**Kick-off: buildable frog robot**

Our customer, a consumer brand of preschool building sets, wants a wheeled robot that children of four to seven build as a frog and then drive and program. We make it under contract, 20,000 a year. It is a mid-priced toy, so piece cost and assembly time matter.

**It must**
- drive both ways and turn on the spot, at 0.25 m/s or more on a smooth indoor floor;
- obey the brand's 38 kHz infrared remote, and react when a child presses either hand, without being pushed away;
- run on 6 V from household cells, reached only with a screwdriver;
- stay within 250 mm wide, 210 mm high and 170 mm deep, and 550 g with cells;
- stand on a 10 degree ramp facing any way, and stay upright when it starts, stops, reverses or has its wheels blocked;
- take 0.08 N m at each wheel when a child holds it, and a 10 N push on a hand;
- meet EN 71 and EN 62115.

**It must fit the brand's present sets**
- Plates are 3 mm thick, with holes on a 20 mm square grid. A hole is 7.6 mm across, with four notches that reach 11 mm.
- Children build by hand or with the sets' blunt key, which drives a 7.4 mm hexagon socket.
- Four accessories must find power on the robot. Their keyed plugs have four ways at 2.54 mm pitch. A paper clip across an outlet must do no lasting harm.

**Who makes it**

We have moulding, a tool room, presswork, ultrasonic welding, pad printing, board assembly and packing. Our usual suppliers cover die castings, turned parts, springs, motors, fasteners, foam, textiles and cells.

---

## What the brief loads

The ramp and the blocked wheels make balance the first problem. The held wheel sizes the drive, and the push on a hand sizes the plates. I plan on 470 g, or 4.6 N.

| Choice | Taken | Alternative, and why it loses |
|---|---|---|
| Support | two driven wheels and a dragging tail | Four driven wheels add about 150 g by estimate: 620 g against 550 |
| Cells | four AAA | AA cells are 6 mm longer. The 55 mm case becomes 61, and only 60.4 is free between the eye stalks |
| Reduction | four spur stages of 9:29 | Three stages give 2.6 mN m × 33.5 × 0.73 = 0.064 N m at stall, under 0.08 |
| Gear type | spur | A worm drive of the same ratio at 35 % efficiency stalls at 0.098 N m, with little left on tired cells |
| Kit joint | bolt in a split sleeve | With a loose nut, a swivelling plate can turn the nut and undo it |

## A frog that leans back

The battery box sits on the chest, where its case and button are in reach. That puts weight ahead of the axle, so the chest leans back 36 degrees until the tail's heel touches the floor, 106 mm behind the axle. I estimate the centre of mass at 21 mm behind the axle and 82 mm high, which is 48 above the axle. With the chest upright it would lie at 21 cos 36° − 48 sin 36° = −11 mm, ahead of the wheels, and the frog would fall on its face.

The back plate hangs at 30 degrees to the chest, close to plumb. The 68 mm tyres leave over 12 mm under the tilted motor boxes.

Wheels blocked in reverse could still lever the frog onto its face: the two clutches pass 0.16 N m together, and 4.6 N × 21 mm = 0.097 N m lifts the tail. So the chest plate runs on downward in a 66 mm tongue. Its tip is a skid, 48 mm ahead of the axle and 8 mm above the floor. It lands after 10 degrees, with the centre of mass still 12 mm behind the axle, and carries (0.16 − 4.6 × 0.012)/0.043 = 2.4 N, about half the weight. The frog lands with 0.16 × 0.18 − 4.6 × 0.003 = 0.015 J, and a dead stop at full speed brings at most 0.47 × 0.36²/2 = 0.03 J. To go over the skid it would need 4.6 × 0.016 = 0.07 J.

## Plates that survive a push

Two U-brackets join the chest, arms, motor boxes and roof. A hand sits 40 mm outside its arm's bolt. Across a kit hole, a strip keeps 19.6 − 11 = 8.6 mm of width, a section modulus of 8.6 × 3²/6 = 12.9 mm³. A 10 N push on its middle gives 10 × 40/12.9 = 31 MPa in the arm. If the child holds the motor box, the bracket's lower flange sees 10 × 50 N mm, about 40 MPa. That is too near ABS's yield, so arms and U-brackets are polycarbonate. The chest spreads the load over four rows of holes and stays ABS.

## One joint, used 22 times

Two ribs key the sleeve in the first plate's notches. Its half rings snap 0.6 mm over the last hole's edge, and the bolt's nose wedges them there. The bolt touches only its sleeve, so a swivelling plate can't unscrew it. The 2.5 mm thread has a lead angle of 9 degrees and locks itself. Two lengths cover stacks of 6 and 9 mm. The eyes and the three round modules carry the same stud and are their own bolts.

## A drive that a child can hold

- **Speed:** 11,000 rpm / 108 = 102 rpm, or 0.36 m/s unloaded.
- **Torque:** 2.6 mN m × 108 × 0.65 = 0.18 N m at stall, more than the teeth should see.
- **Clutch:** two sprung balls in the shaft ride out of notches in the last gear's drum. The spring gives 2.8 N in the notch and 5.5 N when the balls reach its edge, 0.25 mm further in. Without friction that holds 2 × 5.5 × 4.5 × 0.9 = 45 N mm. Friction on the flanks and in the bore adds to it, and with a coefficient near 0.17 I expect slip near 0.08 N m.
- **Teeth:** at slip the last pinion carries about 12 N. Its root sees 6 × 12.3 × 0.79/(3.6 × 0.75²), about 30 MPa in acetal.
- **Bearing:** a wheel carries about 1.9 N at rest. A greased plain bore, 8 mm across and 7.65 long, then sees 0.03 MPa on average, and about 4 at its edge when a child leans on the frog; wear of its ABS is to be tested. The output gear turns on a steel pin and not on the shaft, so wheel load doesn't tilt its teeth.

## Pieces and how they are made

At 20,000 sets a year every plastic piece is injection moulded.

| Pieces | Material | What the process asks |
|---|---|---|
| Chest and back plates, cross strip, hands | ABS | flat two-plate moulds |
| Arms, stalks | PC | the same |
| U-brackets, bent strips | PC | slides for the legs; inner faces fall 0.1 mm toward the edges as draft |
| Tail bracket | ABS | the same |
| Sleeves, bolts | acetal | split jaws for rings and threads |
| Eyes, eye discs, pupils, buttons, module bases | ABS | jaws where there is a stud |
| Switch covers, receiver dome | clear PC | two slides for the snap tabs |
| Battery, controller and motor shells | ABS | 0.6 degree draft on deep walls |
| Gear plate, motor pinion, cluster gears, output shaft | acetal | pinion roots fully rounded |
| Output gear | PA6 | core forms the clutch drum |
| Hubs; tyres | ABS; TPE | jaws for the rim's groove, which takes the tyre's bead |
| Clutch spring | spring steel | coiled, closed ends |
| Boards | FR4 | etched, populated, soldered |

Motors, pins, balls, contacts, switches, headers, plugs, screws and the infrared receiver are bought.

## Power that forgives mistakes

The cells sit in a case that lifts out with no wire to the box: two springs in the bay press on two terminals. A captive screw holds its cap. A 1.2 A resettable fuse lies in the case. That just covers both motors stalled at 0.6 A each, but not the accessories as well. With clutches slipping and outlets full it carries 2 × 0.3 + 0.5 = 1.1 A, and a warm fuse holds less, so its rating must be worked out. The red button cuts everything. The four accessory outlets share a 0.5 A resettable fuse, for the paper clip. The supply's plug has a 2.9 mm key and enters no other socket; the cells' plug is of another series.

The controller's leads rise between it and the back plate, and none crosses a turning joint. Each doubles back round a post in its box. The motor leads make one and a half turns, which cuts a pull of 30 N to 30 × e^(−0.25 × 9.4), about 3 N at the tags.

## Building and mending

The factory closes the motor boxes, battery box, controller and modules, with leads fitted. The child bolts the battery box to the chest, then adds brackets, stalks, arms and motor boxes, then the roof strips and controller. The back plate, tail, hands and eyes follow. Wheels push on, the battery case snaps in and the leads plug in. Screws open every box except the three modules, which snap shut.

## Check against the brief

- **Speed:** met on fresh cells, missed on nearly flat ones. Tail drag takes about 0.01 N m, half of it from each wheel's 0.18, so about 0.35 of the 0.36 m/s is left. At 4 V, with the cells nearly flat, it is 0.24 − 0.01 = 0.23 m/s, too slow. Must 0.25 m/s hold that far down? If the buyer says so, the gears must reduce about a tenth less before release. At 4 V the drive then stalls at 0.18 × 4/6 × 0.9 = 0.11 N m, which leaves room above the clutch's 0.08.
- **Turning on the spot:** met; each wheel has its own drive.
- **Remote:** a 38 kHz receiver is fitted; range to be tested.
- **Hand press:** to be tested. The switch needs 2.6 N, and the whole frog gives way at about 3. That hardly covers the switch's spread, so a lighter one is needed.
- **Supply and cell access:** met; 6 V behind a screw.
- **Size:** met; about 219 × 182 × 160 mm.
- **Mass:** met by estimate, 470 g; to be weighed.
- **Ramp:** met by estimate for tipping, which starts at atan(21/82) = 14 degrees. There is no brake, so whether gear friction keeps it from rolling is to be tested.
- **Staying upright:** met by estimate. It rocks and should settle after a dead stop. The control program isn't in the model yet; it must spread a full reversal over half a second: 0.72/0.5 = 1.4 m/s², where 9.8 × 21/82 = 2.5 m/s² would lift the tail. Wheels blocked in reverse do lift it, and the skid stops the fall. The skid may catch on carpet edges.
- **Held wheel:** at 0.08 N m the teeth see about 30 MPa, under half of acetal's yield of about 65. Friction may raise that; slip torque and tooth fatigue to be tested.
- **10 N on a hand:** to be tested. A push on its middle brings up to 40 MPa, against polycarbonate's 60 or so, without the notches' stress peaks. At the fingertips the arm sees 10 × 70/12.9 = 54 MPa, near polycarbonate's yield, and the sleeve's half rings about 80 N. The arm needs more section at its bolt, and the peaks and rings must be worked out.
- **Kit fit:** met for grid, holes, key and the four outlets' ways and pitch. The brief doesn't size the plug's housing and key, so the outlets must be checked against the brand's plug.
- **Paper clip:** to be tested.
- **EN 71, EN 62115:** to be tested.
- **Cost:** not costed. Assembly time isn't worked out either; both are needed before release.

Other weak spots: a hand's sleeve stays captive on its lead. The hand, receiver and supply leads make only half a turn on their posts, so more of a pull reaches their ends, about 14 N of 30. They need another turn or a clamp. A land keeps the battery case from seating backwards, but by only about 0.2 mm. The power board therefore also blocks a case put in backwards. It can't block a single reversed cell, which the other three would charge and may make leak, so a plus or minus is sunk in the case's wall beside each cell, for the pole at the open end. Ribs that keep a reversed cell off the plus contacts are still to be added. The model's gears still have the 9:29 stages.

design.py (build123d, millimetres) builds the pieces and their assembly, and ends with product, the parts list, where each made piece names the folder of its shop programs. Its other words: bodies: what moves as one, the first standing still; joins: how the copies of a body hold; joints: a tree, each at 0 in the pose drawn; couples: gears, screws, belts and cables; rolls: how it runs on the floor; cables: drawn only; order: each copy with the way it comes from, and how far; show: about six seconds of the product at work; along: threaded on before the wire is fixed; yearly: how many are made in a year; spec: the ratings, loads, sizes and flows of such a product; drives: what moves each axis; tolerances: datums, sizes and fits that matter, by piece. Part 1 of 3:

FILE: design.py
"""Frog robot from a preschool construction kit: perforated plates, bolts in split sleeves, two geared wheel drives."""

from functools import cache
from math import acos, atan2, copysign, cos, degrees, hypot, pi, radians, sin, sqrt, tan

from build123d import *


# The kit's grid
PITCH = 20
PLATE = 3
HALF_STRIP = 9.8  # from a hole to the edge; neighbours lie 0.4 apart
HOLE_D = 7.6
NOTCH_TIP = 5.5
NOTCH_NECK = (4.15, 0.62)
RING_D, RING_W, RING_DEPTH = 14.6, 0.5, 0.15  # the fine line round each hole
PIP_D, PIP_SINK_D, PIP_SINK = 2.4, 4, 0.3  # the small holes between
DRAFT = 0.6
SHUT_OFF = 3  # the lean of an opening's sides where the mould's halves shut on each other
SCAR_ROOM, SCAR_W = 0.6, 2.4  # a pocket or groove for a gate's scar, where two pieces lie close
CROWN = 0.1  # draft of a bracket's inner faces, from its middle to each edge
BEND_R = (1, 3)
BACK_ANGLE = 30  # between the chest and the back plate
LEG = PITCH + PITCH / 2 + HALF_STRIP
U_HEIGHT = 4 * PITCH
U_PATH = [(LEG, 0), (0, 0), (0, U_HEIGHT), (LEG, U_HEIGHT)]
BENT_PATH = [(-LEG, 0), (0, 0), (LEG * sin(radians(BACK_ANGLE)), -LEG * cos(radians(BACK_ANGLE)))]
TAIL_PATH = [(LEG - PITCH, 0), (0, 0), (0, LEG - PITCH)]
HEEL_R = 0.8  # the tail drags on this rounded edge
SKID_L = 66  # the chest plate's tongue, whose tip stops a fall forward

# Bolts in split sleeves: a sleeve's two legs snap behind the last plate, and the bolt's nose wedges them there. A plate may swivel, but can't come off
FLANGE_D, FLANGE_H, HEAD_SEAT = 11.8, 1.9, 2.3  # a tight bolt's head stands off the flange, so that the nose takes up a stack 0.2 thicker or 0.25 thinner
SLEEVE_D, SLEEVE_TIP = 7.4, 2.3
TIP_SLIT, LEG_SLIT, LEG_BORE_L = 3.2, 4.4, 4  # the gaps between its half rings and between its legs
CATCH, CATCH_NECK, CATCH_LAND, CATCH_LEAD = 0.6, 0.25, 0.3, 25  # a half ring reaches over the hole's edge, and draws the stack up on a cone of 45 degrees
STUD_D, STUD_PITCH, STUD_FLANK, STUD_THREAD, THREAD_PLAY = 5.6, 2.5, 30, 5.6, 0.2  # it locks itself: its lead angle is 9 degrees
SHANK_D, SHANK_PLAY, NOSE_D, NOSE_ANGLE, NOSE_OUT = 4.3, 0.4, 3.4, 35, 1
NOSE_BITE = 0.1  # the legs are drawn so much closer than the nose that they grip: a twentieth of a turn past snug
NUT_Z = 0.25  # a sleeve has a piece of thread on either side, this one on +x and the other half a pitch lower
RIB_SPAN, RIB_W, RIB_L = 10.2, 1, 2.2
SHORT_GRIP, LONG_GRIP = 2 * PLATE, 3 * PLATE
HEAD_D, LONG_HEAD_H, SHORT_HEAD_H = 12.6, 4.2, 5
SOCKET_AF, SOCKET_FLOOR = 7.4, 1.4
BOLT_BORE = 2.4
KNURLS = 30

# Eyes and hands
STALK_SPLAY, DISC_TURN, HAND_LIFT = 10, -14, 4
DISC_D, LUG_D, LUGS, DISC_RIM = 57, 59.4, 12, 2.2
POCKET_D, POCKET_BOSS_D = 15, 17.8
DIMPLES = [(25.4, 3.4), (12.8, 2.6)]  # radius of the circle, diameter
DIMPLE_DEPTH = 2
EYE_D, EYE_H, EYE_COLLAR = 20, 2.2, 1.1
PUPIL_D, PUPIL_H, PUPIL_SUNK, PUPIL_AT = 12, 1.8, 1, (-0.5, -3.4)
HAND_ROOT = [(-10.5, 0), (-7.5, 7.5), (0, 14), (9, 18.4), (18, 19.8)]
HAND_LOBE, HAND_CUSP, HAND_TIP = (24.4, 15.8), (23.8, 7.4), 29.6

# Round modules; z counts from the face next to the sleeve
MODULE_D, MODULE_WALL, MODULE_FLOOR, MODULE_RIM, MODULE_TOP = 25, 1.4, 1.6, 10.2, 15.5
DOME_TOP = 17
MODULE_BORE = MODULE_D - 2 * MODULE_WALL
WINDOW_W, WINDOW_Z = 9, (3.7, 5.1)
MODULE_NOTCH = (5.5, 4)
TAB_ANGLE, TAB_T, TAB_BARB, LID_PLAY = 38, 1.1, 0.55, 0.15
MODULE_BOARD_D, MODULE_BOARD_Z, MODULE_BOARD_T = 21.4, 7.4, 1.2
TAB_NOTCH_W, TAB_NOTCH_Y = 8.2, 8.5  # a tab passes the board 0.4 clear while the cup's wall bends it in
MODULE_BOARD_TOP = MODULE_BOARD_Z + MODULE_BOARD_T
MODULE_PAD_X, LEAD_PAD_PITCH, LEAD_HOLE = 8.4, 2.2, 0.8
MODULE_RIBS, BOARD_PIN_R, BOARD_PIN_D, BOARD_PIN_HOLE = (55, 125, 235, 305), 9, 1.1, 1.3
CLEAT_D, MODULE_CLEAT_X, MODULE_CLEAT_TOP = 4.8, -5.5, 5.8  # a lead doubles back round a cleat, which takes the pull off its solder
BUTTON_D, BUTTON_TOP, BUTTON_FLANGE_D, BUTTON_FLANGE_T = 14, 20, 15.8, 0.9
BUTTON_PLAY = 0.4  # between a button's flange and its cover, so that no switch is held down
BUTTON_FOOT = MODULE_TOP - MODULE_WALL - BUTTON_PLAY - BUTTON_FLANGE_T
TACT_W, TACT_BODY, TACT_H, TACT_HEAD, TACT_TRAVEL = 12, 3.5, 7.3, 3.8, 0.3
TACT_LEGS = [(x, y) for x in (-2.5, 2.5) for y in (-6.25, 6.25)]
TACT_HOLE = 1.3
RECEIVER_X, RECEIVER_HOLE = -5, 0.9

# Sockets: 2.54 mm pin headers under keyed shrouds
PIN_PITCH, PIN_W, PIN_HOLE, PIN_OUT, PIN_TAIL = 2.54, 0.64, 1, 6, 3
PORT_L, PORT_W, KEY_W, KEY_OUT, SHROUD = 11.2, 4.3, 2, 0.8, 1.1
SUPPLY_KEY_W = 3.4  # the supply's plug has so wide a key that it enters no other socket
SUPPLY_RIB = 1.2  # two ribs down in the supply's socket leave room for two ways only
PLUG_H, PLUG_PLAY = 10.2, 0.25  # a plug stands over 2 mm proud of every socket, for the fingertips and its wires
PORT_BAR, PORT_PIN_OUT = 6.1, 4.5  # the raised headers of ports A to D
BOARD_T = 1.6

# The cells' socket and plug are of another series, JST PH, so that they mate with nothing else
PH_PITCH, PH_PIN, PH_HOLE, PH_TAIL, PH_PIN_TOP = 2, 0.5, 0.75, 3.4, 5
PH_L, PH_W, PH_H, PH_WALL, PH_FLOOR, PH_MATED = 5.9, 4.5, 6, 0.5, 1.15, 8
PH_AT, PH_KEY, PH_PLAY = (0, -0.55), 1, 0.05

# Battery box; z counts out from the chest, x and y from the box's middle
BOX_W, BOX_H, BOX_D, BOX_WALL = 59.6, 59.2, 37, 1.8
BAY_RIM, BAY_W, BAY_H, BAY_Y = 22, 55.6, 28.2, 13.6
PANEL_TOP, CHIN_Z, CHIN = -1, 18, 6.8
ROOM_TOP = -2.6
PORTS_X, PORTS_Y = (-22.1, -12.7, 12.7, 22.1), -10.5
POWER_D, POWER_PROUD, POWER_FLANGE_D, POWER_FLANGE_T = 11.4, 1.5, 13.2, 1
POWER_BOARD_W, POWER_BOARD_Y, POWER_BOARD_TOP = 54, (-24.4, -3.6), 23
POWER_BOARD_Z = POWER_BOARD_TOP - BOARD_T
BOX_SCREWS = [(-7, -20.4), (7, -20.4)]
BOX_BOLTS = [(-PITCH, PITCH), (PITCH, PITCH), (-PITCH, -PITCH)]
SUPPLY_AT, CELLS_AT = (PITCH, -PITCH), (-15.5, -PITCH)  # two-way sockets behind the board
LATCH_W, LATCH_BODY, LATCH_OUT, LATCH_STEM, LATCH_TRAVEL = 8, 8, 12.5, (3, 2), 2.5
LATCH_PINS = [(x, y) for y in (-2.5, 2.5) for x in (-PIN_PITCH, 0, PIN_PITCH)]
LATCH_HOLE = 0.9
BEAD_L, BEAD_Z, BEAD_OUT, BEAD_CREST, BEAD_WINDOW = 16, 18, 0.75, 0.3, 2.6
BEAD_LEAD, BEAD_BACK = 30, 35  # its ramps: a hand pushes the case in and pulls it out with about 30 N
GUIDE_W, CHANNEL_W, CHANNEL_DEPTH = 14.5, 23, 0.5  # a land on the bay's wall runs in a channel of the cap, so the case goes in one way round
TERMINAL_X, TERMINAL_PAD, TERMINAL_SUNK = 6, 0.5, 0.15  # two springs in the bay's floor press on two plates under the case
BAY_WIRE_D = 1
ROOM_R, BAY_FLOOR_R = 1, 0.7  # inside corners of the board's room and of the bay

# Battery case; z runs along the cells, y points away from the chest
CASE_L, CASE_H, CASE_D, CASE_R, CASE_WALL, CASE_END = 55, 27.8, 26, 3.5, 1.4, 2.3
CASE_SEAM, CASE_OUT = 20.7, 19  # the seam along the case; the case's middle in front of the chest
CASE_GATE_W = 5  # at the seam, on the side that faces the panel
MARK_L, MARK_W, MARK_DEPTH, MARK_Z = 4, 0.8, 0.35, 16  # a sunk plus or minus beside each cell
GRIP_W, GRIP_INNER, GRIP_DEPTH, GRIP_END = 15.6, 4.2, 0.25, 2
LOOP_L, LOOP_OUT, LOOP_Y = 16, 3.3, (7.5, 10)
CELL_D, CELL_L, CELL_PITCH = 10.3, 44.3, 11.5  # IEC LR03 (AAA)
CONTACT_W, CONTACT_T, CONTACT_SUNK, CONTACT_PIP = 5.8, 0.4, 0.8, 0.8
CONTACT_Z = CASE_L / 2 - CASE_END + CONTACT_SUNK
SPRING_L = 2 * CONTACT_Z - 2 * CONTACT_T - CONTACT_PIP - CELL_L  # as fitted; 9 when free
CASE_POST_D, CELL_RIBS = 5.7, 11  # post and ribs clear cells of 10.5
CAP_SEAT, CAP_SCREW_L, CAP_SCREW_THREAD, CAP_SCREW_HEAD = 25.5, 10, 4.4, (3.5, 1.3)  # M2, waisted
RING_OD, RING_BORE, RING_T = 4, 1.5, 0.4  # DIN 6799 1.5, which keeps the screw in the cap
INSERT_D, INSERT_L, INSERT_TOP = 3, 4, CASE_SEAM - RING_T  # heat-set insert M2 x 4
FUSE_W, FUSE_L, FUSE_T, TAG_W, TAG_L = 5, 20, 1, 2, 2.8

# Controller; z counts up from its underside
CTRL_W, CTRL_D, CTRL_H, CTRL_R, CTRL_SEAM, CTRL_WALL = 59.4, 39.4, 19.3, 4, 4.6, 1.6
CTRL_BAND_X, CTRL_BAND_W, CTRL_BAND_DEPTH = 9.9, 3, 0.25
CTRL_ROW = 12
CTRL_SOCKETS = [(x, y) for y in (CTRL_ROW, 0, -CTRL_ROW) for x in (-PITCH, 0, PITCH) if (x, y) != (0, 0)]
SUPPLY_SOCKET = (0, CTRL_ROW)
FOUR_WAY_SOCKETS = [at for at in CTRL_SOCKETS if at != SUPPLY_SOCKET]
CTRL_SCREWS = [(x, y) for x in (-10, 10) for y in (-13, 13)]
CTRL_BOARD, CTRL_BOARD_Z = (54.6, 34.6), 7.2
CTRL_BOARD_TOP = CTRL_BOARD_Z + BOARD_T
SHROUD_FOOT = CTRL_BOARD_TOP + PIN_PITCH + 0.2

# Motor box; z is the output axis, y points up. All of its inside
MOTOR_BOX, MOTOR_BOX_H, MOTOR_WALL, MOTOR_CORNER, MOTOR_EDGE = 38, 27, 1.6, 5, 2
MOTOR_END, MOTOR_SEAM = MOTOR_BOX / 2, -13.5
MOTOR_INSIDE = MOTOR_END - MOTOR_WALL
MOTOR_ROOF = 2.75  # at the seam; draft brings it to a plate's thickness at the bolts
MOTOR_SCREWS = [(x, y) for x in (-17.1, 17.1) for y in (6, -10.5)]
MOTOR_BOSSES = [(x + copysign(0.8, x), y) for x, y in MOTOR_SCREWS]
WELL_D, WELL_SEAT = 3.9, -15.2
MOTOR_NOTCH = (4.4, 5.4)
TONGUES_Y, TONGUE_W, TONGUE_Z = (5.5, -5.5), 4, 12
BOSS_D, BOSS_END, CLUTCH_ROOM_D = 17.5, 23.4, 14.5
BEARING_D, BEARING_BORE, BEARING_Z = 11.6, 8, (20.35, 28)  # a greased bore that reaches into the hub; 100 rpm, and 4 MPa when a child leans on the robot
CAN_D, CAN_FLATS, CAN_L, CAN_BOSS_D, CAN_BOSS_H = 15.5, 12, 18.6, 4.5, 1.2
PAD_D, PAD_BORE, PAD_T = 12, 8, 2.5  # a foam ring behind the can, squeezed by 28 %
GEAR_PLATE_Z = (3, 4.5)
PIN_D, PIN_BORE, PIN_SEAT, PIN_PRESS = 1.5, 1.6, 1.55, 1.46  # gears turn on two pins that are pressed into the gear plate
PRESS_BAND = [-0.035, 0.03]  # the tolerance of the bores that grip the pins and the motor's shaft
CENTRE_PIN_Z, CENTRE_PIN_L, LAY_PIN_Z, LAY_PIN_L = 3.6, 12, 1.2, 16
MODULE, PRESSURE, SHIFT, BACKLASH = 0.5, 20, 0.3, 0.04
PINION_TEETH, WHEEL_TEETH = 9, 29
TOOTH = {PINION_TEETH: (1.1, 1.1), WHEEL_TEETH: (0.9, 1.4)}  # addendum and dedendum in modules: a contact ratio of 1.24, and 1.2 with all play taken up
STAGE = WHEEL_TEETH / PINION_TEETH  # four such stages make 108
CENTRES = MODULE * (PINION_TEETH + WHEEL_TEETH) / 2
LAY_ANGLE, MOTOR_ANGLE = -20, 192.5  # the lay gears lie so low that the kit's long bolt can't reach them
LAY = (CENTRES * cos(radians(LAY_ANGLE)), CENTRES * sin(radians(LAY_ANGLE)))
MOTOR_AT = (LAY[0] + CENTRES * cos(radians(MOTOR_ANGLE)), LAY[1] + CENTRES * sin(radians(MOTOR_ANGLE)))
MOTOR_CLEAT_AT, MOTOR_CLEAT_END = (0, 6.3), -5
WRAP_TURNS, WRAP_PITCH = 1.5, 2.2  # the motor's lead on its cleat
KEEPER_R, KEEPER_T, KEEPER_GAP = 3.6, 1.2, 0.4  # a cross on the lid stands over the cleat's end, so that the lead's turns can't slip off
WHEEL_FACE, CLUSTER_L, LAST_CLUSTER_L, CLUSTER_Z = 1.8, 4.4, 5.8, (4.8, 7, 9.3)
LAY_SEAT = CLUSTER_Z[2] + LAST_CLUSTER_L + 0.1
PINION_Z = (4.65, 6.6)
CLUSTER_GATE_R, PLATE_GATE_X = 4.2, 5
OUTPUT_Z, DRUM_Z = 11.5, (15.6, 19.85)
DRUM_D, DRUM_BORE, DRUM_NOTCHES, DETENT = 13.9, 11, 10, 0.5
DRUM_MOUTH, DRUM_LEAD = 12.9, 30  # a cone that gathers the balls in as the shaft is pushed home
BALL_D, BALL_BORE, BALL_Z, BALL_FLANK = 2.5, 2.65, 17.9, 45
BALL_AT = DRUM_BORE / 2 + DETENT - BALL_D / 2
COIL_D, COIL_WIRE, COIL_TURNS, COIL_FREE = 2.4, 0.45, 10, 8  # 5.6 N/mm, 2.8 N as fitted; when it is free, the balls still lie in their bore
COIL_L = 2 * (BALL_AT - sqrt((BALL_D / 2) ** 2 - (COIL_D / 2 - COIL_WIRE) ** 2))
GEAR_PLAY = 0.15
CARRIER_D, JOURNAL_D, AXLE_D, AXLE_FLATS = 10.7, 7.9, 7.6, 5.6

# Wheel; z counts outward from the tyre's inner side
TYRE_D, TYRE_W, TREAD, BLOCKS, BLOCK_L, BLOCK_W = 68, 18.5, 1, 20, 8.2, 5.2
HUB_D, HUB_WALL = 59, 2.4
GROOVE_W, GROOVE_DEPTH, TYRE_STRETCH = 2.4, 0.6, 1.2
RECESS_D, RECESS_DEPTH, HUB_WELL_D, HUB_WELL_DEPTH, HUB_BLEND = 22.4, 4.2, 14, 7, 0.5
HUB_BOSS_D, HUB_BOSS_END, HUB_SOCKET_D, HUB_SOCKET_END = 21.5, -5, 11.2, 1.9
HUB_FLOOR = TYRE_W - HUB_WELL_DEPTH - 2
AXLE_PLAY, FINGER_W, FINGER_T, FINGER_SLIT, FINGER_WINDOW = 0.1, 2.2, 1.05, 1.2, 1.4
BARB, BARB_Z, BARB_LEAD, BARB_BACK = 0.4, (3, 3.4), 30, 60  # a wheel goes on with 6 N and comes off with 22
WHEEL_Z = 26.3  # from the motor box's middle

# The build; y counts back from the chest's face, z up from its lowest holes
SIDE_X, MOTOR_X = 2 * PITCH, 1.5 * PITCH
INNER_Y, FLOOR_Z = 2 * PLATE, -PITCH / 2
ROOF_Z = FLOOR_Z + U_HEIGHT
AXLE_Y, AXLE_Z = INNER_Y + PITCH, FLOOR_Z - PLATE - MOTOR_BOX_H / 2
CROSS_Y = INNER_Y + 1.5 * PITCH
ARM_Z, HAND_X = 2 * PITCH, 4 * PITCH

SUB = Mode.SUBTRACT
UP = (Align.CENTER, Align.CENTER, Align.MIN)
FLIP = Rot(180, 0, 0)


# ---------------------------------------------------------------- shared features

def polar(r, angle):
    return r * cos(radians(angle)), r * sin(radians(angle))


def spun(point, angle):
    return polar(hypot(*point), degrees(atan2(point[1], point[0])) + angle)


def drawn_in(depth):
    """How far a drafted wall moves in over that depth."""
    return depth * tan(radians(DRAFT))


def block(w, d, z0, z1, at=(0, 0), r=0, taper=DRAFT):
    """A box that is w x d at z0 and narrows toward z1."""
    foot = Plane((*at, z0), (1, 0, 0), (0, 0, z1 - z0))
    with BuildPart() as box:
        with BuildSketch(foot):
            RectangleRounded(w, d, r) if r else Rectangle(w, d)
        extrude(amount=abs(z1 - z0))
        if taper:
            draft(box.faces().filter_by(Axis.Z, reverse=True), foot, taper)
    return box.part


def hollow(w, d, z0, z1, floor_r, at=(0, 0), r=0):
    """The room in a shell, open at z0, with a rounded corner all round its floor at z1."""
    with BuildPart() as room:
        add(block(w, d, z0, z1, at, r))
        fillet(room.edges().group_by(Axis.Z)[-1 if z1 > z0 else 0], floor_r)
    return room.part


def turned(profile, arc=360):
    """A solid of revolution about z from corners (r, z) or (r, z, fillet)."""
    with BuildPart() as solid:
        with BuildSketch(Plane.XZ) as section:
            with BuildLine():
                Polyline(*[p[:2] for p in profile], close=True)
            make_face()
            for r, z, radius in (p for p in profile if len(p) > 2):
                fillet(section.vertices().sort_by_distance((r, z, 0))[0], radius)
        revolve(axis=Axis.Z, revolution_arc=arc)
    return solid.part


def post(d, z0, z1, at=(0, 0), taper=DRAFT):
    """A round boss or hole that is d across at z0 and narrows toward z1."""
    tip = d / 2 - abs(z1 - z0) * tan(radians(taper))
    return turned([(0, z0), (d / 2, z0), (tip, z1), (0, z1)]).moved(Pos(*at))


def pilot(d, z0, z1, at=(0, 0), drafted=False):
    """A blind hole from z0 to z1 with a lead-in at its mouth; a drafted one is d across halfway down."""
    lead, flare = copysign(0.3, z1 - z0), drafted * drawn_in(abs(z1 - z0) / 2)
    return turned([(0, z0), (d / 2 + flare + 0.3, z0), (d / 2 + flare, z0 + lead), (d / 2 - flare, z1), (0, z1)]).moved(Pos(*at))


@cache
def kit_hole(depth=PLATE):
    """The kit's hole with its four notches, from z = 0 up."""
    x, y = NOTCH_NECK
    with BuildPart() as hole:
        with BuildSketch():
            with BuildLine():
                for angle in range(0, 360, 90):
                    ThreePointArc(*[spun(p, angle) for p in ((x, -y), (NOTCH_TIP, 0), (x, y))])
                    ThreePointArc(*[spun(p, angle) for p in ((x, y), polar(HOLE_D / 2, 45), (y, x))])
            make_face()
        extrude(amount=depth)
    return hole.part


def plate_cuts(holes, pips, both_faces=True):
    """Kit holes with their ring lines, and small holes, for a plate from z = 0 to PLATE."""
    r, w = RING_D / 2, RING_W / 2
    rings = [turned([(r - w, z), (r + w, z), (r, z + way * RING_DEPTH)]) for z, way in ((PLATE, -1), (0, 1))[:1 + both_faces]]
    foot = [(PIP_SINK_D / 2, 0), (PIP_SINK_D / 2 - PIP_SINK, PIP_SINK), (PIP_D / 2, PIP_SINK)]
    pip = turned([(0, 0), *(foot if both_faces else [(PIP_D / 2, 0)]), *[(r, PLATE - z) for r, z in foot[::-1]], (0, PLATE)])
    return [cut.moved(Pos(*at)) for at in holes for cut in (kit_hole(), *rings)] + [pip.moved(Pos(*at)) for at in pips]


def port(z0, z1, key=KEY_W, ways=4):
    """A socket's keyed mouth, long along x with the key toward +y, narrowing from z0 to z1."""
    with BuildPart() as mouth:
        add(block(PORT_L - (4 - ways) * PIN_PITCH, PORT_W, z0, z1, r=0.7))
        add(block(key, 2 * KEY_OUT, z0, z1, (0, PORT_W / 2)))
    return mouth.part


def shroud(z0, z1):
    return block(PORT_L + 2 * SHROUD, PORT_W + KEY_OUT + 2 * SHROUD, z0, z1, (0, KEY_OUT / 2), r=1.5)


def cleat(z0, z1, at):
    return post(CLEAT_D, z0, z1, at) - post(CLEAT_D / 2, z1, z0, at)


def pin_row(count, pitch=PIN_PITCH):
    return [((k - (count - 1) / 2) * pitch, 0) for k in range(count)]


# ---------------------------------------------------------------- plates, strips and brackets

def flat_plate(columns, rows, tongue=0):
    grid = lambda n: [(k - (n - 1) / 2) * PITCH for k in range(n)]
    length, width = [(n - 1) * PITCH + 2 * HALF_STRIP for n in (columns, rows)]
    with BuildPart() as plate:
        with BuildSketch() as outline:
            RectangleRounded(length, width, HALF_STRIP) if rows > 1 else SlotOverall(length, width)
            if tongue:  # it runs on from the middle of the lower edge
                with Locations((0, (PITCH - width - tongue) / 2)):
                    SlotOverall(tongue + PITCH, 2 * HALF_STRIP, rotation=90)
                fillet([outline.vertices().sort_by_distance((x, -width / 2, 0))[0] for x in (-HALF_STRIP, HALF_STRIP)], 3)
        extrude(amount=PLATE)
        fillet(plate.edges().filter_by(Plane.XY), 0.5)
        add(plate_cuts([(x, y) for x in grid(columns) for y in grid(rows)], [(x, y) for x in grid(columns - 1) for y in grid(rows)]), mode=SUB)
    return plate.part


def make_chest_plate():
    """Its tongue ends in a skid, 8 above the floor and 48 ahead of the axle."""
    return flat_plate(5, 4, SKID_L)


def make_back_plate():
    return flat_plate(5, 3)


def make_cross_strip():
    return flat_plate(5, 1)


def make_stalk():
    return flat_plate(4, 1)


def make_arm():
    """Bears 12 N at the hand, where the switch needs 2.6 and the whole robot gives way at 3."""
    return flat_plate(3, 1)


def shifted(path, by):
    """The path moved to its left, with mitred corners."""
    left = [Vector(a[1] - b[1], b[0] - a[0]).normalized() for a, b in zip(path, path[1:])]
    mitres = [left[0], *[(m + n) / (1 + m.dot(n)) for m, n in zip(left, left[1:])], left[-1]]
    return [(p[0] + m.X * by, p[1] + m.Y * by) for p, m in zip(path, mitres)]


def bracket_legs(path):
    """Each leg's inner face as a plane (x from the bend along the leg, z outward), its holes and its small holes."""
    legs = []
    for k, (a, b) in enumerate(zip(path, path[1:])):
        start, end = [Vector(0, *p) for p in ((b, a) if k == 0 else (a, b))]
        holes = [((n + 0.5) * PITCH, 0) for n in range(round((end - start).length / PITCH))]
        legs.append((Plane(start, end - start, (0, a[1] - b[1], b[0] - a[0])), holes, [(x + PITCH / 2, 0) for x, _ in holes[:-1]]))
    return legs


def bracket(path):
    """A strip bent along a path (y, z) that follows its inner face."""
    legs, outer = bracket_legs(path), shifted(path, PLATE)
    with BuildPart() as strip:
        for x, relief in ((-HALF_STRIP, CROWN), (0, 0), (HALF_STRIP, CROWN)):
            inner = shifted(path, relief)
            with BuildSketch(Plane.YZ.offset(x)) as section:
                with BuildLine():
                    Polyline(*inner, *outer[::-1], close=True)
                make_face()
                for side, radius in zip((inner, outer), BEND_R):
                    fillet([section.vertices().sort_by_distance((*p, 0))[0] for p in side[1:-1]], radius)
        loft(ruled=True)
        for face, holes, _ in (legs[0], legs[-1]):
            with BuildSketch(face):
                with Locations(holes[-1]):
                    Rectangle(PITCH, 2 * PITCH, align=(Align.MIN, Align.CENTER))
                    Circle(HALF_STRIP - 0.01, mode=SUB)
            extrude(amount=PLATE + 1, both=True, mode=SUB)
        for face, holes, pips in legs:
            add([cut.moved(face.location) for cut in plate_cuts(holes, pips, both_faces=False)], mode=SUB)
    return strip.part


def make_u_bracket():
    return bracket(U_PATH)


def make_bent_strip():
    face, holes, pips = bracket_legs(BENT_PATH)[1]
    with BuildPart() as strip:
        add(bracket(BENT_PATH))
        for places, width in ((holes, 2 * NOTCH_TIP), (pips, PIP_D)):  # the sloping leg's holes are opened along its slides' way
            for at in places:
                with BuildSketch(Plane(face.from_local_coords((*at, PLATE / 2)), (1, 0, 0), (0, 1, 0))):
                    RectangleRounded(width + 0.1, 1.7, 0.2)
                extrude(amount=2 * PLATE, both=True, mode=SUB)
        with BuildSketch(face):
            with Locations(*holes):
                SlotOverall(2 * NOTCH_TIP + 0.1, 1.75)
        extrude(amount=PLATE, mode=SUB)
    return strip.part


def make_tail_bracket():
    with BuildPart() as tail:
        add(bracket(TAIL_PATH))
        fillet([e for e in tail.faces().sort_by(Axis.Z)[0].outer_wire().edges() if e.geom_type == GeomType.CIRCLE], HEEL_R)
    return tail.part


def make_hand():
    mirrored = lambda p: (p[0], -p[1])
    with BuildPart() as hand:
        with BuildSketch():
            with BuildLine():
                Spline(*HAND_ROOT, tangents=((0, 1), (1, 0)))
                ThreePointArc(HAND_ROOT[-1], HAND_LOBE, HAND_CUSP)
                mirror(about=Plane.XZ)
                ThreePointArc(HAND_CUSP, (HAND_TIP, 0), mirrored(HAND_CUSP))
            make_face()
        extrude(amount=PLATE)
        fillet(hand.edges().filter_by(Axis.Z), 0.3)
        fillet(hand.edges().filter_by(Axis.Z, reverse=True), 0.5)
        add(kit_hole(), mode=SUB)
    return hand.part


# ---------------------------------------------------------------- bolts and sleeves

def stud_length(grip):
    return HEAD_SEAT + grip + NOSE_OUT


def nose_rise(d):
    """How far above its end the cone of a bolt's nose is d across."""
    return (d - NOSE_D) / 2 / tan(radians(NOSE_ANGLE))


def thread_turn(inner, outer, width, z):
    """One turn of a trapezoid section that is `width` wide halfway up the stud's thread, and passes +x at the height z."""
    half = lambda r: width / 2 + (r - (STUD_D + SHANK_D) / 4) * tan(radians(STUD_FLANK))
    with BuildPart() as turn:
        with BuildLine() as helix:
            Helix(STUD_PITCH, STUD_PITCH, inner)
        with BuildSketch(Plane.XZ) as section:
            Polygon((inner, -half(inner)), (outer, -half(outer)), (outer, half(outer)), (inner, half(inner)), align=None)
        sweep(section.sketch, helix.line, is_frenet=True)
    return turn.part.moved(Pos(0, 0, z - 0.75 * STUD_PITCH) * Rot(0, 0, 90))


@cache
def stud(grip):
    """A bolt's thread, shank and nose, under its head at z = 0."""
    r, shank, end = STUD_D / 2, SHANK_D / 2, -stud_length(grip)
    with BuildPart() as body:
        add(turned([(0, 0), (r, 0), (r, -STUD_THREAD), (shank - 0.02, shank - r - STUD_THREAD), (shank - 0.02, end + nose_rise(SHANK_D - 0.04)), (NOSE_D / 2, end), (0, end)]))
        for k in range(-1, 3):
            add(thread_turn(shank, r + 0.1, (STUD_PITCH + THREAD_PLAY) / 2, NUT_Z - HEAD_SEAT + THREAD_PLAY / 2 - k * STUD_PITCH), mode=SUB)
    return body.part


def sleeve_bore(grip):
    """The room for a bolt's thread and shank, and the seat of its nose."""
    r, shank, throat = (STUD_D + THREAD_PLAY) / 2, (SHANK_D + SHANK_PLAY) / 2, TIP_SLIT / 2 - 0.1
    seat = lambda radius: nose_rise(2 * (radius + NOSE_BITE)) - grip - NOSE_OUT
    mouth, step = r + drawn_in(FLANGE_H + LEG_BORE_L), shank + drawn_in(grip - LEG_BORE_L)
    return turned([(0, FLANGE_H), (mouth + 0.3, FLANGE_H), (mouth, FLANGE_H - 0.3), (r, -LEG_BORE_L), (step, step - r - LEG_BORE_L), (shank, seat(shank)),
                   (throat, seat(throat)), (throat, -grip - SLEEVE_TIP), (0, -grip - SLEEVE_TIP)])


def sleeve_slit(grip):
    """The gap between a sleeve's legs, right through along x; the two ribs hang in its upper end."""
    neck, end = CATCH_NECK - grip, -grip - SLEEVE_TIP
    with BuildPart() as slit:
        with BuildSketch(Plane.YZ):
            with BuildLine():
                Polyline((0, -RIB_L), (TIP_SLIT / 2, -RIB_L), (TIP_SLIT / 2, 0), (LEG_SLIT / 2, 0), (LEG_SLIT / 2, neck + 1), (TIP_SLIT / 2, neck), (TIP_SLIT / 2, end), (0, end))
                mirror(about=Plane.YZ)
            make_face()
        extrude(amount=RIB_SPAN, both=True)
    return slit.part


def sleeve(grip):
    """Its flange stands on z = 0 and two ribs key it in the first plate. Pressed together, its two half rings make a circle that passes the hole."""
    r, edge, end, close = SLEEVE_D / 2, HOLE_D / 2, -grip - SLEEVE_TIP, CATCH + 0.05
    neck, land = CATCH_NECK - grip, -grip - CATCH - CATCH_LAND
    with BuildPart() as body:
        add(turned([(0, 0), (r, 0), (r, neck + 1), (edge - CATCH_NECK, neck), (edge + CATCH, -grip - CATCH), (edge + CATCH, land),
                    (edge + CATCH - (land - end) * tan(radians(CATCH_LEAD)), end, 0.4), (0, end)]))
        with BuildSketch():
            with Locations((0, close), (0, -close)):
                Circle(edge + CATCH - close + 0.01)
        extrude(amount=end, mode=Mode.INTERSECT)
        add(block(RIB_SPAN, RIB_W, 0, -RIB_L, taper=0))
        add(sleeve_slit(grip), mode=SUB)
        add(turned([(0, FLANGE_H), (FLANGE_D / 2, FLANGE_H, 0.3), (FLANGE_D / 2, 0), (0, 0)]))
        add(sleeve_bore(grip), mode=SUB)
        nut = thread_turn((SHANK_D + THREAD_PLAY) / 2, STUD_D / 2 + THREAD_PLAY + 0.05, (STUD_PITCH - THREAD_PLAY) / 2, NUT_Z)
        add(nut & block(SLEEVE_D, TIP_SLIT, FLANGE_H, -RIB_L, taper=0))
    return body.part


def make_short_sleeve():
    return sleeve(SHORT_GRIP)


def make_long_sleeve():
    return sleeve(LONG_GRIP)


def bolt(grip, height, knurls):
    r = HEAD_D / 2
    with BuildPart() as body:
        add(turned([(0, 0), (r, 0), (r - drawn_in(2 * height), height, 0.7), (0, height)]))
        add(stud(grip))
        if knurls:
            with PolarLocations(r + 0.1, knurls):
                add(post(0.8, height, 0), mode=SUB)
        with BuildSketch(Plane((0, 0, height), (1, 0, 0), (0, 0, -1))):
            RegularPolygon(SOCKET_AF / 2, 6, major_radius=False)
        extrude(amount=height - SOCKET_FLOOR, taper=1, mode=SUB)
        chamfer(body.faces().group_by(Axis.Z)[-1][0].inner_wires()[0].edges(), 0.3)
        add(post(BOLT_BORE, height, -stud_length(grip)), mode=SUB)
    return body.part


def make_short_bolt():
    return bolt(SHORT_GRIP, SHORT_HEAD_H, KNURLS)


def make_long_bolt():
    return bolt(LONG_GRIP, LONG_HEAD_H, 0)


# ---------------------------------------------------------------- eyes

def make_eye_disc():
    """Its back is z = 0. Five holes lie in round pockets, four in the face; the rim has two staggered rows of lugs."""
    with BuildPart() as disc:
        Cylinder(DISC_D / 2, 2 * PLATE, align=UP)
        for z, start in ((PLATE, 90 / LUGS), (0, -90 / LUGS)):
            with PolarLocations(0, LUGS, start):
                add(turned([(DISC_D / 2 - 1, z), (LUG_D / 2, z), (LUG_D / 2, z + PLATE), (DISC_D / 2 - 1, z + PLATE)], 180 / LUGS - 0.6))
        with BuildSketch():  # hollow back
            Circle(DISC_D / 2 - DISC_RIM)
            Circle(POCKET_BOSS_D / 2, mode=SUB)
            with PolarLocations(PITCH, 4):
                Circle(POCKET_BOSS_D / 2, mode=SUB)
        extrude(amount=PLATE, mode=SUB)
        add(post(POCKET_D - 1, 0, -PLATE))
        with Locations((0, 0), *[polar(PITCH, a) for a in range(0, 360, 90)]):
            add(post(POCKET_D, 2 * PLATE, PLATE), mode=SUB)
        with PolarLocations(PITCH, 8):
            add(kit_hole(2 * PLATE), mode=SUB)
        add(kit_hole(2 * PLATE).moved(Pos(0, 0, -PLATE)), mode=SUB)
        for radius, d in DIMPLES:
            with PolarLocations(radius, 8, 22.5):
                add(post(d, 2 * PLATE, 2 * PLATE - DIMPLE_DEPTH), mode=SUB)
    return disc.part


def make_eye():
    """A bolt with the white of the eye for its head."""
    face = EYE_COLLAR + EYE_H
    with BuildPart() as eye:
        add(turned([(0, 0), (FLANGE_D / 2, 0), (FLANGE_D / 2, EYE_COLLAR), (EYE_D / 2, EYE_COLLAR), (EYE_D / 2, face, 0.3), (0, face)]))
        add(stud(LONG_GRIP))
        add(post(PUPIL_D + 0.1, face, face - PUPIL_SUNK, PUPIL_AT, taper=0), mode=SUB)
        add(post(SCAR_W, face, face - PUPIL_SUNK - SCAR_ROOM, PUPIL_AT), mode=SUB)  # room for the pupil's gate scar
        add(post(BOLT_BORE, face, -stud_length(LONG_GRIP)), mode=SUB)
    return eye.part


def make_pupil():
    with BuildPart() as pupil:
        Cylinder(PUPIL_D / 2, PUPIL_H, align=UP)
        fillet(pupil.edges().group_by(Axis.Z)[-1], 0.4)
        chamfer(pupil.edges().group_by(Axis.Z)[0], 0.3)
    return pupil.part


# ---------------------------------------------------------------- hand switches and receiver

def module_windows():
    return [block(WINDOW_W, 2 * MODULE_D, *WINDOW_Z, (0, side * (MODULE_D + 9)), taper=0) for side in (1, -1)]


def module_notch():
    return block(6, MODULE_NOTCH[0], MODULE_RIM, MODULE_RIM - MODULE_NOTCH[1], (MODULE_D / 2, 0), taper=SHUT_OFF)


def make_module_base():
    """A cup on a hollow stud: the module is its own bolt. Its lead leaves through the stud or by the notch."""
    r, bore = MODULE_D / 2, MODULE_BORE / 2
    with BuildPart() as base:
        add(turned([(0, 0), (r - drawn_in(MODULE_RIM), 0, 3.8), (r, MODULE_RIM), (bore + 0.3, MODULE_RIM), (bore, MODULE_RIM - 0.6),
                    (bore - drawn_in(MODULE_RIM), MODULE_FLOOR, 2.4), (0, MODULE_FLOOR)]))
        add(stud(SHORT_GRIP))
        for angle in MODULE_RIBS:  # the board lies on these ribs, and their pins clock it
            add(block(3, 1.3, MODULE_FLOOR, MODULE_BOARD_Z, (bore - 1.2, 0)), rotation=(0, 0, angle))
            add(post(BOARD_PIN_D, MODULE_BOARD_Z, MODULE_BOARD_TOP + 0.5, polar(BOARD_PIN_R, angle)))
        add(cleat(MODULE_FLOOR, MODULE_CLEAT_TOP, (MODULE_CLEAT_X, 0)))
        add(post(BOLT_BORE, MODULE_FLOOR, -stud_length(SHORT_GRIP)), mode=SUB)
        add(module_windows(), mode=SUB)
        add(module_notch(), mode=SUB)
    return base.part


def module_lid(outside, inside):
    """A clear shell with two snap tabs, and four ribs that hold the board down."""
    bore = MODULE_BORE / 2
    face, low, catch = bore - LID_PLAY, WINDOW_Z[0] + 0.1, WINDOW_Z[1] - LID_PLAY
    with BuildPart() as room:
        add(turned(inside))
        with PolarLocations(0, 2, 90 - TAB_ANGLE / 2):
            add(turned([(face - TAB_T, MODULE_RIM), (bore + 1, MODULE_RIM), (bore + 1, DOME_TOP), (face - TAB_T - 0.1, DOME_TOP)], TAB_ANGLE), mode=SUB)
        for angle in MODULE_RIBS:
            add(block(2.6, 1.3, DOME_TOP, MODULE_RIM, (bore - 0.15, 0)), rotation=(0, 0, angle), mode=SUB)
    with BuildPart() as lid:
        add(turned(outside))
        add(room.part, mode=SUB)
        with PolarLocations(0, 2, 90 - TAB_ANGLE / 2):
            add(turned([(face - TAB_T + 0.05, low), (face - 0.1, low), (face + TAB_BARB, catch - 0.2), (face + TAB_BARB, catch), (face, catch), (face, MODULE_RIM),
                        (face - TAB_T, MODULE_RIM)], TAB_ANGLE))
        for angle in MODULE_RIBS:
            add(block(1.2, 1.1, MODULE_RIM, MODULE_BOARD_TOP + LID_PLAY, (bore - 0.75, 0)), rotation=(0, 0, angle))
    return lid.part


def make_switch_cover():
    r, bore, under, hole = MODULE_D / 2, MODULE_BORE / 2, MODULE_TOP - MODULE_WALL, BUTTON_D / 2 + 0.25
    return module_lid([(0, MODULE_RIM), (r, MODULE_RIM), (r - 0.1, MODULE_TOP, 3.2), (0, MODULE_TOP)],
                      [(0, MODULE_RIM), (bore, MODULE_RIM), (bore - 0.1, under, 1.9), (hole, under), (hole, MODULE_TOP), (0, MODULE_TOP)])


def make_receiver_dome():
    r, bore, top = MODULE_D / 2, MODULE_BORE / 2, DOME_TOP
    return module_lid([(0, MODULE_RIM), (r, MODULE_RIM), (r - 0.1, top - 1.6, 3.4), (5, top, 12), (0, top)],
                      [(0, MODULE_RIM), (bore, MODULE_RIM), (bore - 0.1, top - 2.7, 2.1), (5, top - MODULE_WALL, 11), (0, top - MODULE_WALL)])


def push_button(d, foot, top, flange_d, flange_t, stem, stem_top):
    """A cap that its flange keeps under the cover, with a socket that fits a switch's stem."""
    r, wall, mouth = d / 2, 1.3, foot + 0.2
    with BuildPart() as button:
        add(turned([(r - wall, foot), (flange_d / 2, foot), (flange_d / 2, foot + flange_t), (r, foot + flange_t), (r - 0.1, top, 1.2), (0, top),
                    (0, top - 1.4), (r - wall - 0.1, top - 1.4)]))
        add(block(stem[0] + 2.2, stem[1] + 2.2, top - 1, mouth, r=0.8))
        add(block(stem[0] - 0.03, stem[1] - 0.03, mouth, stem_top, taper=0), mode=SUB)
        add(block(stem[0] + 0.4, stem[1] + 0.4, mouth, mouth + 0.3, taper=40), mode=SUB)
        add(post(min(stem) - 0.7, stem_top, top - 1.4), mode=SUB)
    return button.part


def make_hand_button():
    return push_button(BUTTON_D, BUTTON_FOOT, BUTTON_TOP, BUTTON_FLANGE_D, BUTTON_FLANGE_T, (TACT_HEAD, TACT_HEAD), MODULE_BOARD_TOP + TACT_H)


BOARD_PINS = [polar(BOARD_PIN_R, angle) for angle in MODULE_RIBS]


def lead_pads(count):
    return [(MODULE_PAD_X, (k - (count - 1) / 2) * LEAD_PAD_PITCH) for k in range(count)]


def module_board(holes):
    with BuildPart() as board:
        with BuildSketch():
            Circle(MODULE_BOARD_D / 2)
            with Locations((0, MODULE_D / 2), (0, -MODULE_D / 2)):
                RectangleRounded(TAB_NOTCH_W, MODULE_D - 2 * TAB_NOTCH_Y, 0.5, mode=SUB)
            for d, places in (*holes, (BOARD_PIN_HOLE, BOARD_PINS)):
                with Locations(*places):
                    Circle(d / 2, mode=SUB)
        extrude(amount=MODULE_BOARD_T)
    return board.part


def make_switch_board():
    return module_board([(TACT_HOLE, TACT_LEGS), (LEAD_HOLE, lead_pads(2))])


def make_receiver_board():
    return module_board([(RECEIVER_HOLE, [(RECEIVER_X, x) for x, _ in pin_row(3)]), (LEAD_HOLE, lead_pads(3))])


def make_tact_switch():
    with BuildPart() as body:
        Box(TACT_W, TACT_W, TACT_BODY, align=UP)
        add(post(7, TACT_BODY, TACT_BODY - 1.3, taper=0), mode=SUB)
        for at in TACT_LEGS:
            add(block(1, 0.3, 1.3, -3.5, at, taper=0))
            add(block(1, 0.6, 1.3, 1, (at[0], at[1] * 0.97), taper=0))
    return body.part


def make_tact_plunger():
    with BuildPart() as plunger:
        add(post(6.8, TACT_BODY - 0.8, TACT_BODY + 0.8, taper=0))
        add(block(TACT_HEAD, TACT_HEAD, TACT_BODY, TACT_H, taper=0))
    return plunger.part


def make_receiver():
    """A 38 kHz infrared receiver that lies on its back, legs bent into the board: its output is toward +y, its supply toward -y."""
    with BuildPart() as receiver:
        add(block(6.9, 5, 0, 2.8, (RECEIVER_X + 5, 0), taper=0))
        with Locations((RECEIVER_X + 5.6, 0, 2.8)):
            Sphere(2, arc_size1=0, align=UP)
        for k, (y, _) in enumerate(pin_row(3)):
            add(block(0.4, 0.5, 1.4, -2.6, (RECEIVER_X, y), taper=0))
            add(block(2, 0.9, 1.4, 1, (RECEIVER_X + 0.8, y * 0.93), taper=0))
    return receiver.part


# ---------------------------------------------------------------- battery box

POWER_PORTS = [Pos(x, PORTS_Y) * Rot(0, 0, 90 if x < 0 else -90) for x in PORTS_X]
ROOM_W, ROOM_H = BOX_W - 2 * BOX_WALL, ROOM_TOP + BOX_H / 2 - BOX_WALL
ROOM_AT = (0, ROOM_TOP - ROOM_H / 2)
POWER_FOOT = BOX_D - BOX_WALL - BUTTON_PLAY - POWER_FLANGE_T


def side_cut(corners):
    """A cut right across x from corners (y, z)."""
    with BuildPart() as cut:
        with BuildSketch(Plane.YZ):
            with BuildLine():
                Polyline(*corners, close=True)
            make_face()
        extrude(amount=BOX_W, both=True)
    return cut.part


def chin(inset=0):
    """What the sloping underside takes off the box."""
    y = -BOX_H / 2 + inset
    return side_cut([(y - CHIN, 2 * CHIN_Z - BOX_D), (y + 2 * CHIN, 2 * BOX_D - CHIN_Z), (-BOX_H, 2 * BOX_D - CHIN_Z)])


@cache
def battery_room():
    """The room for the power board, open toward the chest."""
    with BuildPart() as room:
        add(block(ROOM_W, ROOM_H, 0, BOX_D - BOX_WALL, ROOM_AT))
        add(chin(BOX_WALL + 0.1), mode=SUB)
        fillet([e for e in room.edges() if abs(e.center().X) > 20 and abs(e.tangent_at(0).Z) > 0.5], 1.5)
        fillet(room.edges().group_by(Axis.Z)[-1], ROOM_R)
    return room.part


def bead(side):
    """The corners (y, z) of the bead on the bay's lower (side -1) or upper wall."""
    rise = BEAD_OUT + 0.3
    wall, crest = [BAY_Y + side * (BAY_H / 2 - inset) for inset in (BEAD_OUT - rise, BEAD_OUT)]
    return [(wall, BEAD_Z - rise / tan(radians(BEAD_BACK))), (crest, BEAD_Z), (crest, BEAD_Z + BEAD_CREST), (wall, BEAD_Z + BEAD_CREST + rise / tan(radians(BEAD_LEAD)))]


def bead_windows():
    """Openings in the bay's floor, through which the mould reaches the backs of the two beads. The three sides that stand free of the wall lean."""
    length = BEAD_L + 2 * BEAD_Z * tan(radians(SHUT_OFF))
    leaning = [block(length, 2 * BEAD_WINDOW, 0, BEAD_Z, (0, BAY_Y + side * (BAY_H / 2 + 0.2)), taper=SHUT_OFF) for side in (-1, 1)]
    return [window & block(BAY_W, BAY_H + 0.4, 0, BEAD_Z, (0, BAY_Y)) for window in leaning]


def lead_notch():
    return block(4, 4, 0, 2 * PLATE, (0, ROOM_TOP + 1))


BAY_CONTACTS = [Pos(side * TERMINAL_X, BAY_Y) for side in (-1, 1)]


def contact_pocket(cells, z0, z1):
    """A little narrower than the contact, whose barbs bite into it; the barbs are left undrawn"""
    return block(CONTACT_W + (cells - 1) * CELL_PITCH - 0.08, CONTACT_W - 0.08, z0, z1, taper=0)


def bay_floor_cuts():
    """Pockets for the two springs, and a groove that grips their wires"""
    return [*[contact_pocket(1, PLATE, PLATE - CONTACT_SUNK).moved(place) for place in BAY_CONTACTS],
            *[block(w, length, PLATE, PLATE - BAY_WIRE_D - 0.1, (0, BAY_Y - length / 2)) for w, length in ((2 * TERMINAL_X - CONTACT_W + 0.6, 5.5), (2 * BAY_WIRE_D + 0.1, BAY_Y - 1))]]


def make_battery_housing():
    with BuildPart() as housing:
        add(block(BOX_W, BOX_H, 0, BOX_D))
        add(chin(), mode=SUB)
        add(side_cut([(PANEL_TOP, BAY_RIM), (BOX_H, BAY_RIM), (BOX_H, 2 * BOX_D - BAY_RIM), (PANEL_TOP - drawn_in(2 * (BOX_D - BAY_RIM)), 2 * BOX_D - BAY_RIM)]), mode=SUB)
        fillet([e for e in housing.edges() if abs(e.center().X) > 20 and abs(e.tangent_at(0).Z) > 0.5], 2.8)
        fillet(housing.edges().group_by(Axis.Z)[-1], 1.4)
        fillet([e for e in housing.edges() if abs(e.center().Z - BAY_RIM) < 0.01 and e.center().Y > 0], 0.6)
        add(hollow(BAY_W, BAY_H, BAY_RIM, PLATE, BAY_FLOOR_R, (0, BAY_Y), r=1), mode=SUB)
        add(block(2 * CHANNEL_DEPTH + 0.4, GUIDE_W, PLATE, BAY_RIM, (BAY_W / 2, BAY_Y), r=0.4))
        add(block(2 * SCAR_W, 2 * SCAR_ROOM, BAY_RIM, CASE_OUT - CASE_GATE_W / 2 - SCAR_ROOM, (CASE_SEAM - SCAR_ROOM, PANEL_TOP + SCAR_ROOM)), mode=SUB)  # clears the case's gate
        add(battery_room(), mode=SUB)
        add([*bead_windows(), lead_notch(), *bay_floor_cuts()], mode=SUB)
        for side in (-1, 1):  # beads that snap into the case's grooves
            with BuildSketch(Plane.YZ):
                with BuildLine():
                    Polyline(*bead(side), close=True)
                make_face()
            extrude(amount=BEAD_L / 2 - 0.5, both=True)
        for x in (-12, 12):  # the case lies on two ribs
            add(block(1.4, 16, PLATE, CASE_OUT - CASE_D / 2 + drawn_in(CASE_SEAM - x), (x, BAY_Y)))
        with Locations(*BOX_BOLTS[:2]):
            add(kit_hole(), mode=SUB)
        with Locations(*POWER_PORTS):
            add(shroud(BOX_D - BOX_WALL + 0.2, POWER_BOARD_TOP + PORT_BAR + 0.2))
            add(port(BOX_D, POWER_BOARD_TOP), mode=SUB)
        add(post(POWER_D + 0.5, BOX_D, BOX_D - BOX_WALL, (0, PORTS_Y)), mode=SUB)
        for at in BOX_SCREWS:
            add(post(4.8, BOX_D - 1.2, POWER_BOARD_TOP, at))
            add(pilot(1.75, POWER_BOARD_TOP, BOX_D - BOX_WALL - 1.2, at, drafted=True), mode=SUB)
    return housing.part


def make_battery_cover():
    """Closes the board's room; its two screws clamp the board as well"""
    seat = POWER_BOARD_Z - 1.6
    with BuildPart() as cover:
        add(block(ROOM_W - 0.3, ROOM_H - 0.3, 0, PLATE, ROOM_AT, r=1.4, taper=2))
        for at in BOX_SCREWS:
            add(post(8, PLATE, POWER_BOARD_Z, at))
            add(post(5.4, 0, seat, at), mode=SUB)
            add(post(2.5, seat, POWER_BOARD_Z, at, taper=0), mode=SUB)
        for side in (-1, 1):  # they back the board where plugs are pushed in
            add(post(2.6, PLATE, POWER_BOARD_Z, (side * (PORTS_X[2] + PORTS_X[3]) / 2, PORTS_Y)))
        with Locations(BOX_BOLTS[2], SUPPLY_AT):
            add(kit_hole(), mode=SUB)
    return cover.part

def make_power_button():
    return push_button(POWER_D, POWER_FOOT, BOX_D + POWER_PROUD, POWER_FLANGE_D, POWER_FLANGE_T, LATCH_STEM, POWER_BOARD_TOP + LATCH_OUT)


def make_power_board():
    with BuildPart() as board:
        with BuildSketch():
            with Locations((0, sum(POWER_BOARD_Y) / 2)):
                RectangleRounded(POWER_BOARD_W, POWER_BOARD_Y[1] - POWER_BOARD_Y[0], 1.5)
            with Locations(*BOX_SCREWS):
                Circle(1.25, mode=SUB)
            with Locations(*[(x, PORTS_Y + y) for x in PORTS_X for y, _ in pin_row(4)], *[(SUPPLY_AT[0] + x, SUPPLY_AT[1]) for x, _ in pin_row(2)]):
                Circle(PIN_HOLE / 2, mode=SUB)
            with Locations(*[(CELLS_AT[0] + x, CELLS_AT[1]) for x, _ in pin_row(2, PH_PITCH)]):
                Circle(PH_HOLE / 2, mode=SUB)
            with Locations(*[(x, PORTS_Y + y) for x, y in LATCH_PINS]):
                Circle(LATCH_HOLE / 2, mode=SUB)
        extrude(amount=BOARD_T)
    return board.part


def make_power_switch():
    with BuildPart() as body:
        Box(LATCH_W, LATCH_W, LATCH_BODY, align=UP)
        add(block(LATCH_STEM[0] + 0.2, LATCH_STEM[1] + 0.2, LATCH_BODY, LATCH_BODY - 1, taper=0), mode=SUB)
        add(block(LATCH_STEM[0] + 1.2, LATCH_STEM[1] + 1.2, LATCH_BODY - 0.7, LATCH_BODY - 1.8 - LATCH_TRAVEL, taper=0), mode=SUB)
        for at in LATCH_PINS:
            add(block(0.6, 0.3, 1, -3.5, at, taper=0))
    return body.part


def make_power_stem():
    with BuildPart() as stem:
        add(block(LATCH_STEM[0] + 1, LATCH_STEM[1] + 1, LATCH_BODY - 1.75, LATCH_BODY - 0.75, taper=0))
        add(block(*LATCH_STEM, LATCH_BODY - 1, LATCH_OUT, taper=0))
    return stem.part


HALF_CELL = CELL_PITCH / 2
CASE_CONTACTS = [(Pos(0, HALF_CELL), 2), (Pos(-HALF_CELL, -HALF_CELL), 1), (Pos(HALF_CELL, -HALF_CELL), 1)]
CAP_CONTACTS = [(Pos(-HALF_CELL, 0) * Rot(0, 0, 90), 2), (Pos(HALF_CELL, 0) * Rot(0, 0, -90), 2)]


def case_room(end):
    """The inside of the case (end -1) or of its cap (end 1)."""
    return hollow(CASE_H - 2 * CASE_WALL, CASE_D - 2 * CASE_WALL, CASE_SEAM, end * (CASE_L / 2 - CASE_END), CASE_WALL / 2, r=CASE_R - CASE_WALL)


UNDERSIDE = Plane((0, drawn_in(CASE_SEAM) - CASE_D / 2, 0), (1, 0, 0), (0, -cos(radians(DRAFT)), -sin(radians(DRAFT)))).location
TERMINALS = [UNDERSIDE * Pos(0, side * TERMINAL_X, -TERMINAL_SUNK) for side in (-1, 1)]  # plus and minus
TAG_Y = (CONTACT_W - CONTACT_T) / 2


def terminal_cuts():
    """A pocket for each terminal, and a slot for its tag"""
    return [cut.moved(place) for place in TERMINALS for cut in (contact_pocket(1, 0, 1), block(TAG_W + 0.2, CONTACT_T + 0.3, 1, -CASE_WALL, (0, TAG_Y), taper=0))]


def finger_pads():
    """Two shallow pads that run round the case's front edges."""
    with BuildPart() as pads:
        for side in (-1, 1):
            add(block(CASE_H / 2, GRIP_W, CASE_D / 2 + 1, GRIP_END, (side * (GRIP_INNER + CASE_H / 4), 0), r=0.6).moved(Rot(-90, 0, 0)))
        add(block(CASE_H - 2 * GRIP_DEPTH, CASE_D - 2 * GRIP_DEPTH, CASE_SEAM, -CASE_L / 2, r=CASE_R - GRIP_DEPTH), mode=SUB)
    return pads.part


def make_battery_case():
    end, floor = -CASE_L / 2, -CASE_L / 2 + CASE_END
    with BuildPart() as case:
        add(block(CASE_H, CASE_D, CASE_SEAM, end, r=CASE_R))
        fillet(case.edges().group_by(Axis.Z)[0], 1)
        for length, high in ((2 * TERMINAL_X + CONTACT_W + 3, TERMINAL_PAD), (1.2, 1.4)):  # a pad, and a rib so that no straight metal can bridge the terminals
            add(block(CONTACT_W + 3, length, -0.3, high, taper=3).moved(UNDERSIDE))
        add([case_room(-1), finger_pads(), *terminal_cuts()], mode=SUB)
        for x, y, pole in CELLS:  # marks for the poles at the open end, drawn by the slides that form the pads and the terminals' pockets
            side = copysign(1, y)
            for w, d in ((MARK_L, MARK_W), (MARK_W, MARK_L))[:2 if pole > 0 else 1]:
                add(block(w, d, CASE_D / 2, CASE_D / 2 - MARK_DEPTH, (x, -side * MARK_Z), taper=10).moved(Rot(-90 * side, 0, 0)), mode=SUB)
        with BuildSketch(Plane.XZ.offset(-LOOP_Y[1])):  # the loop by which a finger pulls it out
            with Locations((0, end - LOOP_OUT / 2 + 0.5)):
                RectangleRounded(LOOP_L, LOOP_OUT + 1, 0.9)
            with Locations((0, end - 1)):
                Rectangle(LOOP_L - 2.8, 2, mode=SUB)
        extrude(amount=LOOP_Y[1] - LOOP_Y[0])
        for side in (-1, 1):  # grooves for the bay's beads and ribs that centre the cells
            with Locations(Pos(side * (CASE_H / 2 - drawn_in(CASE_SEAM)), BEAD_Z - CASE_OUT + 0.35, 0) * Rot(0, side * DRAFT, 0)):
                add(block(1, 2.2, end - 1, BEAD_L / 2 + 1, taper=0.3), mode=SUB)
            for y in (-HALF_CELL, HALF_CELL):
                add(block(2, 1.6, floor, CASE_SEAM - 6, (side * (CELL_RIBS + 1), y), taper=0.5))
                add(block(1.6, 1.2, floor, CASE_SEAM - 6, (y, side * (CELL_RIBS + 0.6)), taper=0.5))
        add(post(CASE_POST_D, floor, INSERT_TOP, taper=0.5))
        add(post(INSERT_D, INSERT_TOP, INSERT_TOP - INSERT_L - 1.5), mode=SUB)
        for place, cells in CASE_CONTACTS:
            add(contact_pocket(cells, floor, -CONTACT_Z).moved(place), mode=SUB)
    return case.part


def make_battery_cap():
    end, floor = CASE_L / 2, CASE_L / 2 - CASE_END
    with BuildPart() as cap:
        add(block(CASE_H, CASE_D, CASE_SEAM, end, r=CASE_R))
        fillet(cap.edges().group_by(Axis.Z)[-1], 1)
        add(case_room(1), mode=SUB)
        for side in (-1, 1):
            add(block(1.2, 6, floor, CASE_SEAM - 2.5, (side * (CASE_H / 2 - CASE_WALL - 0.65), 0)))  # locating tongues
            add(block(1.2, 5.9, floor, CASE_SEAM, (side * (CASE_H / 2 - CASE_WALL - 0.2), 0)))
            for at in (-HALF_CELL, HALF_CELL):  # ribs that centre the cells
                add(block(2, 1.6, floor, CASE_SEAM, (side * (CELL_RIBS + 1), at)))
                add(block(1.6, 1.2, floor, CASE_SEAM, (at, side * (CELL_RIBS + 0.6))))
        add(post(CASE_POST_D, floor, CASE_SEAM))
        add(block(CHANNEL_W, 2 * CASE_D, end, end - CHANNEL_DEPTH, taper=20), mode=SUB)
        add([post(2.2, CASE_SEAM, CAP_SEAT, taper=0), post(CAP_SCREW_HEAD[0] + 0.4, end, CAP_SEAT)], mode=SUB)
        for place, cells in CAP_CONTACTS:
            add(contact_pocket(cells, floor, CONTACT_Z).moved(place), mode=SUB)
    return cap.part
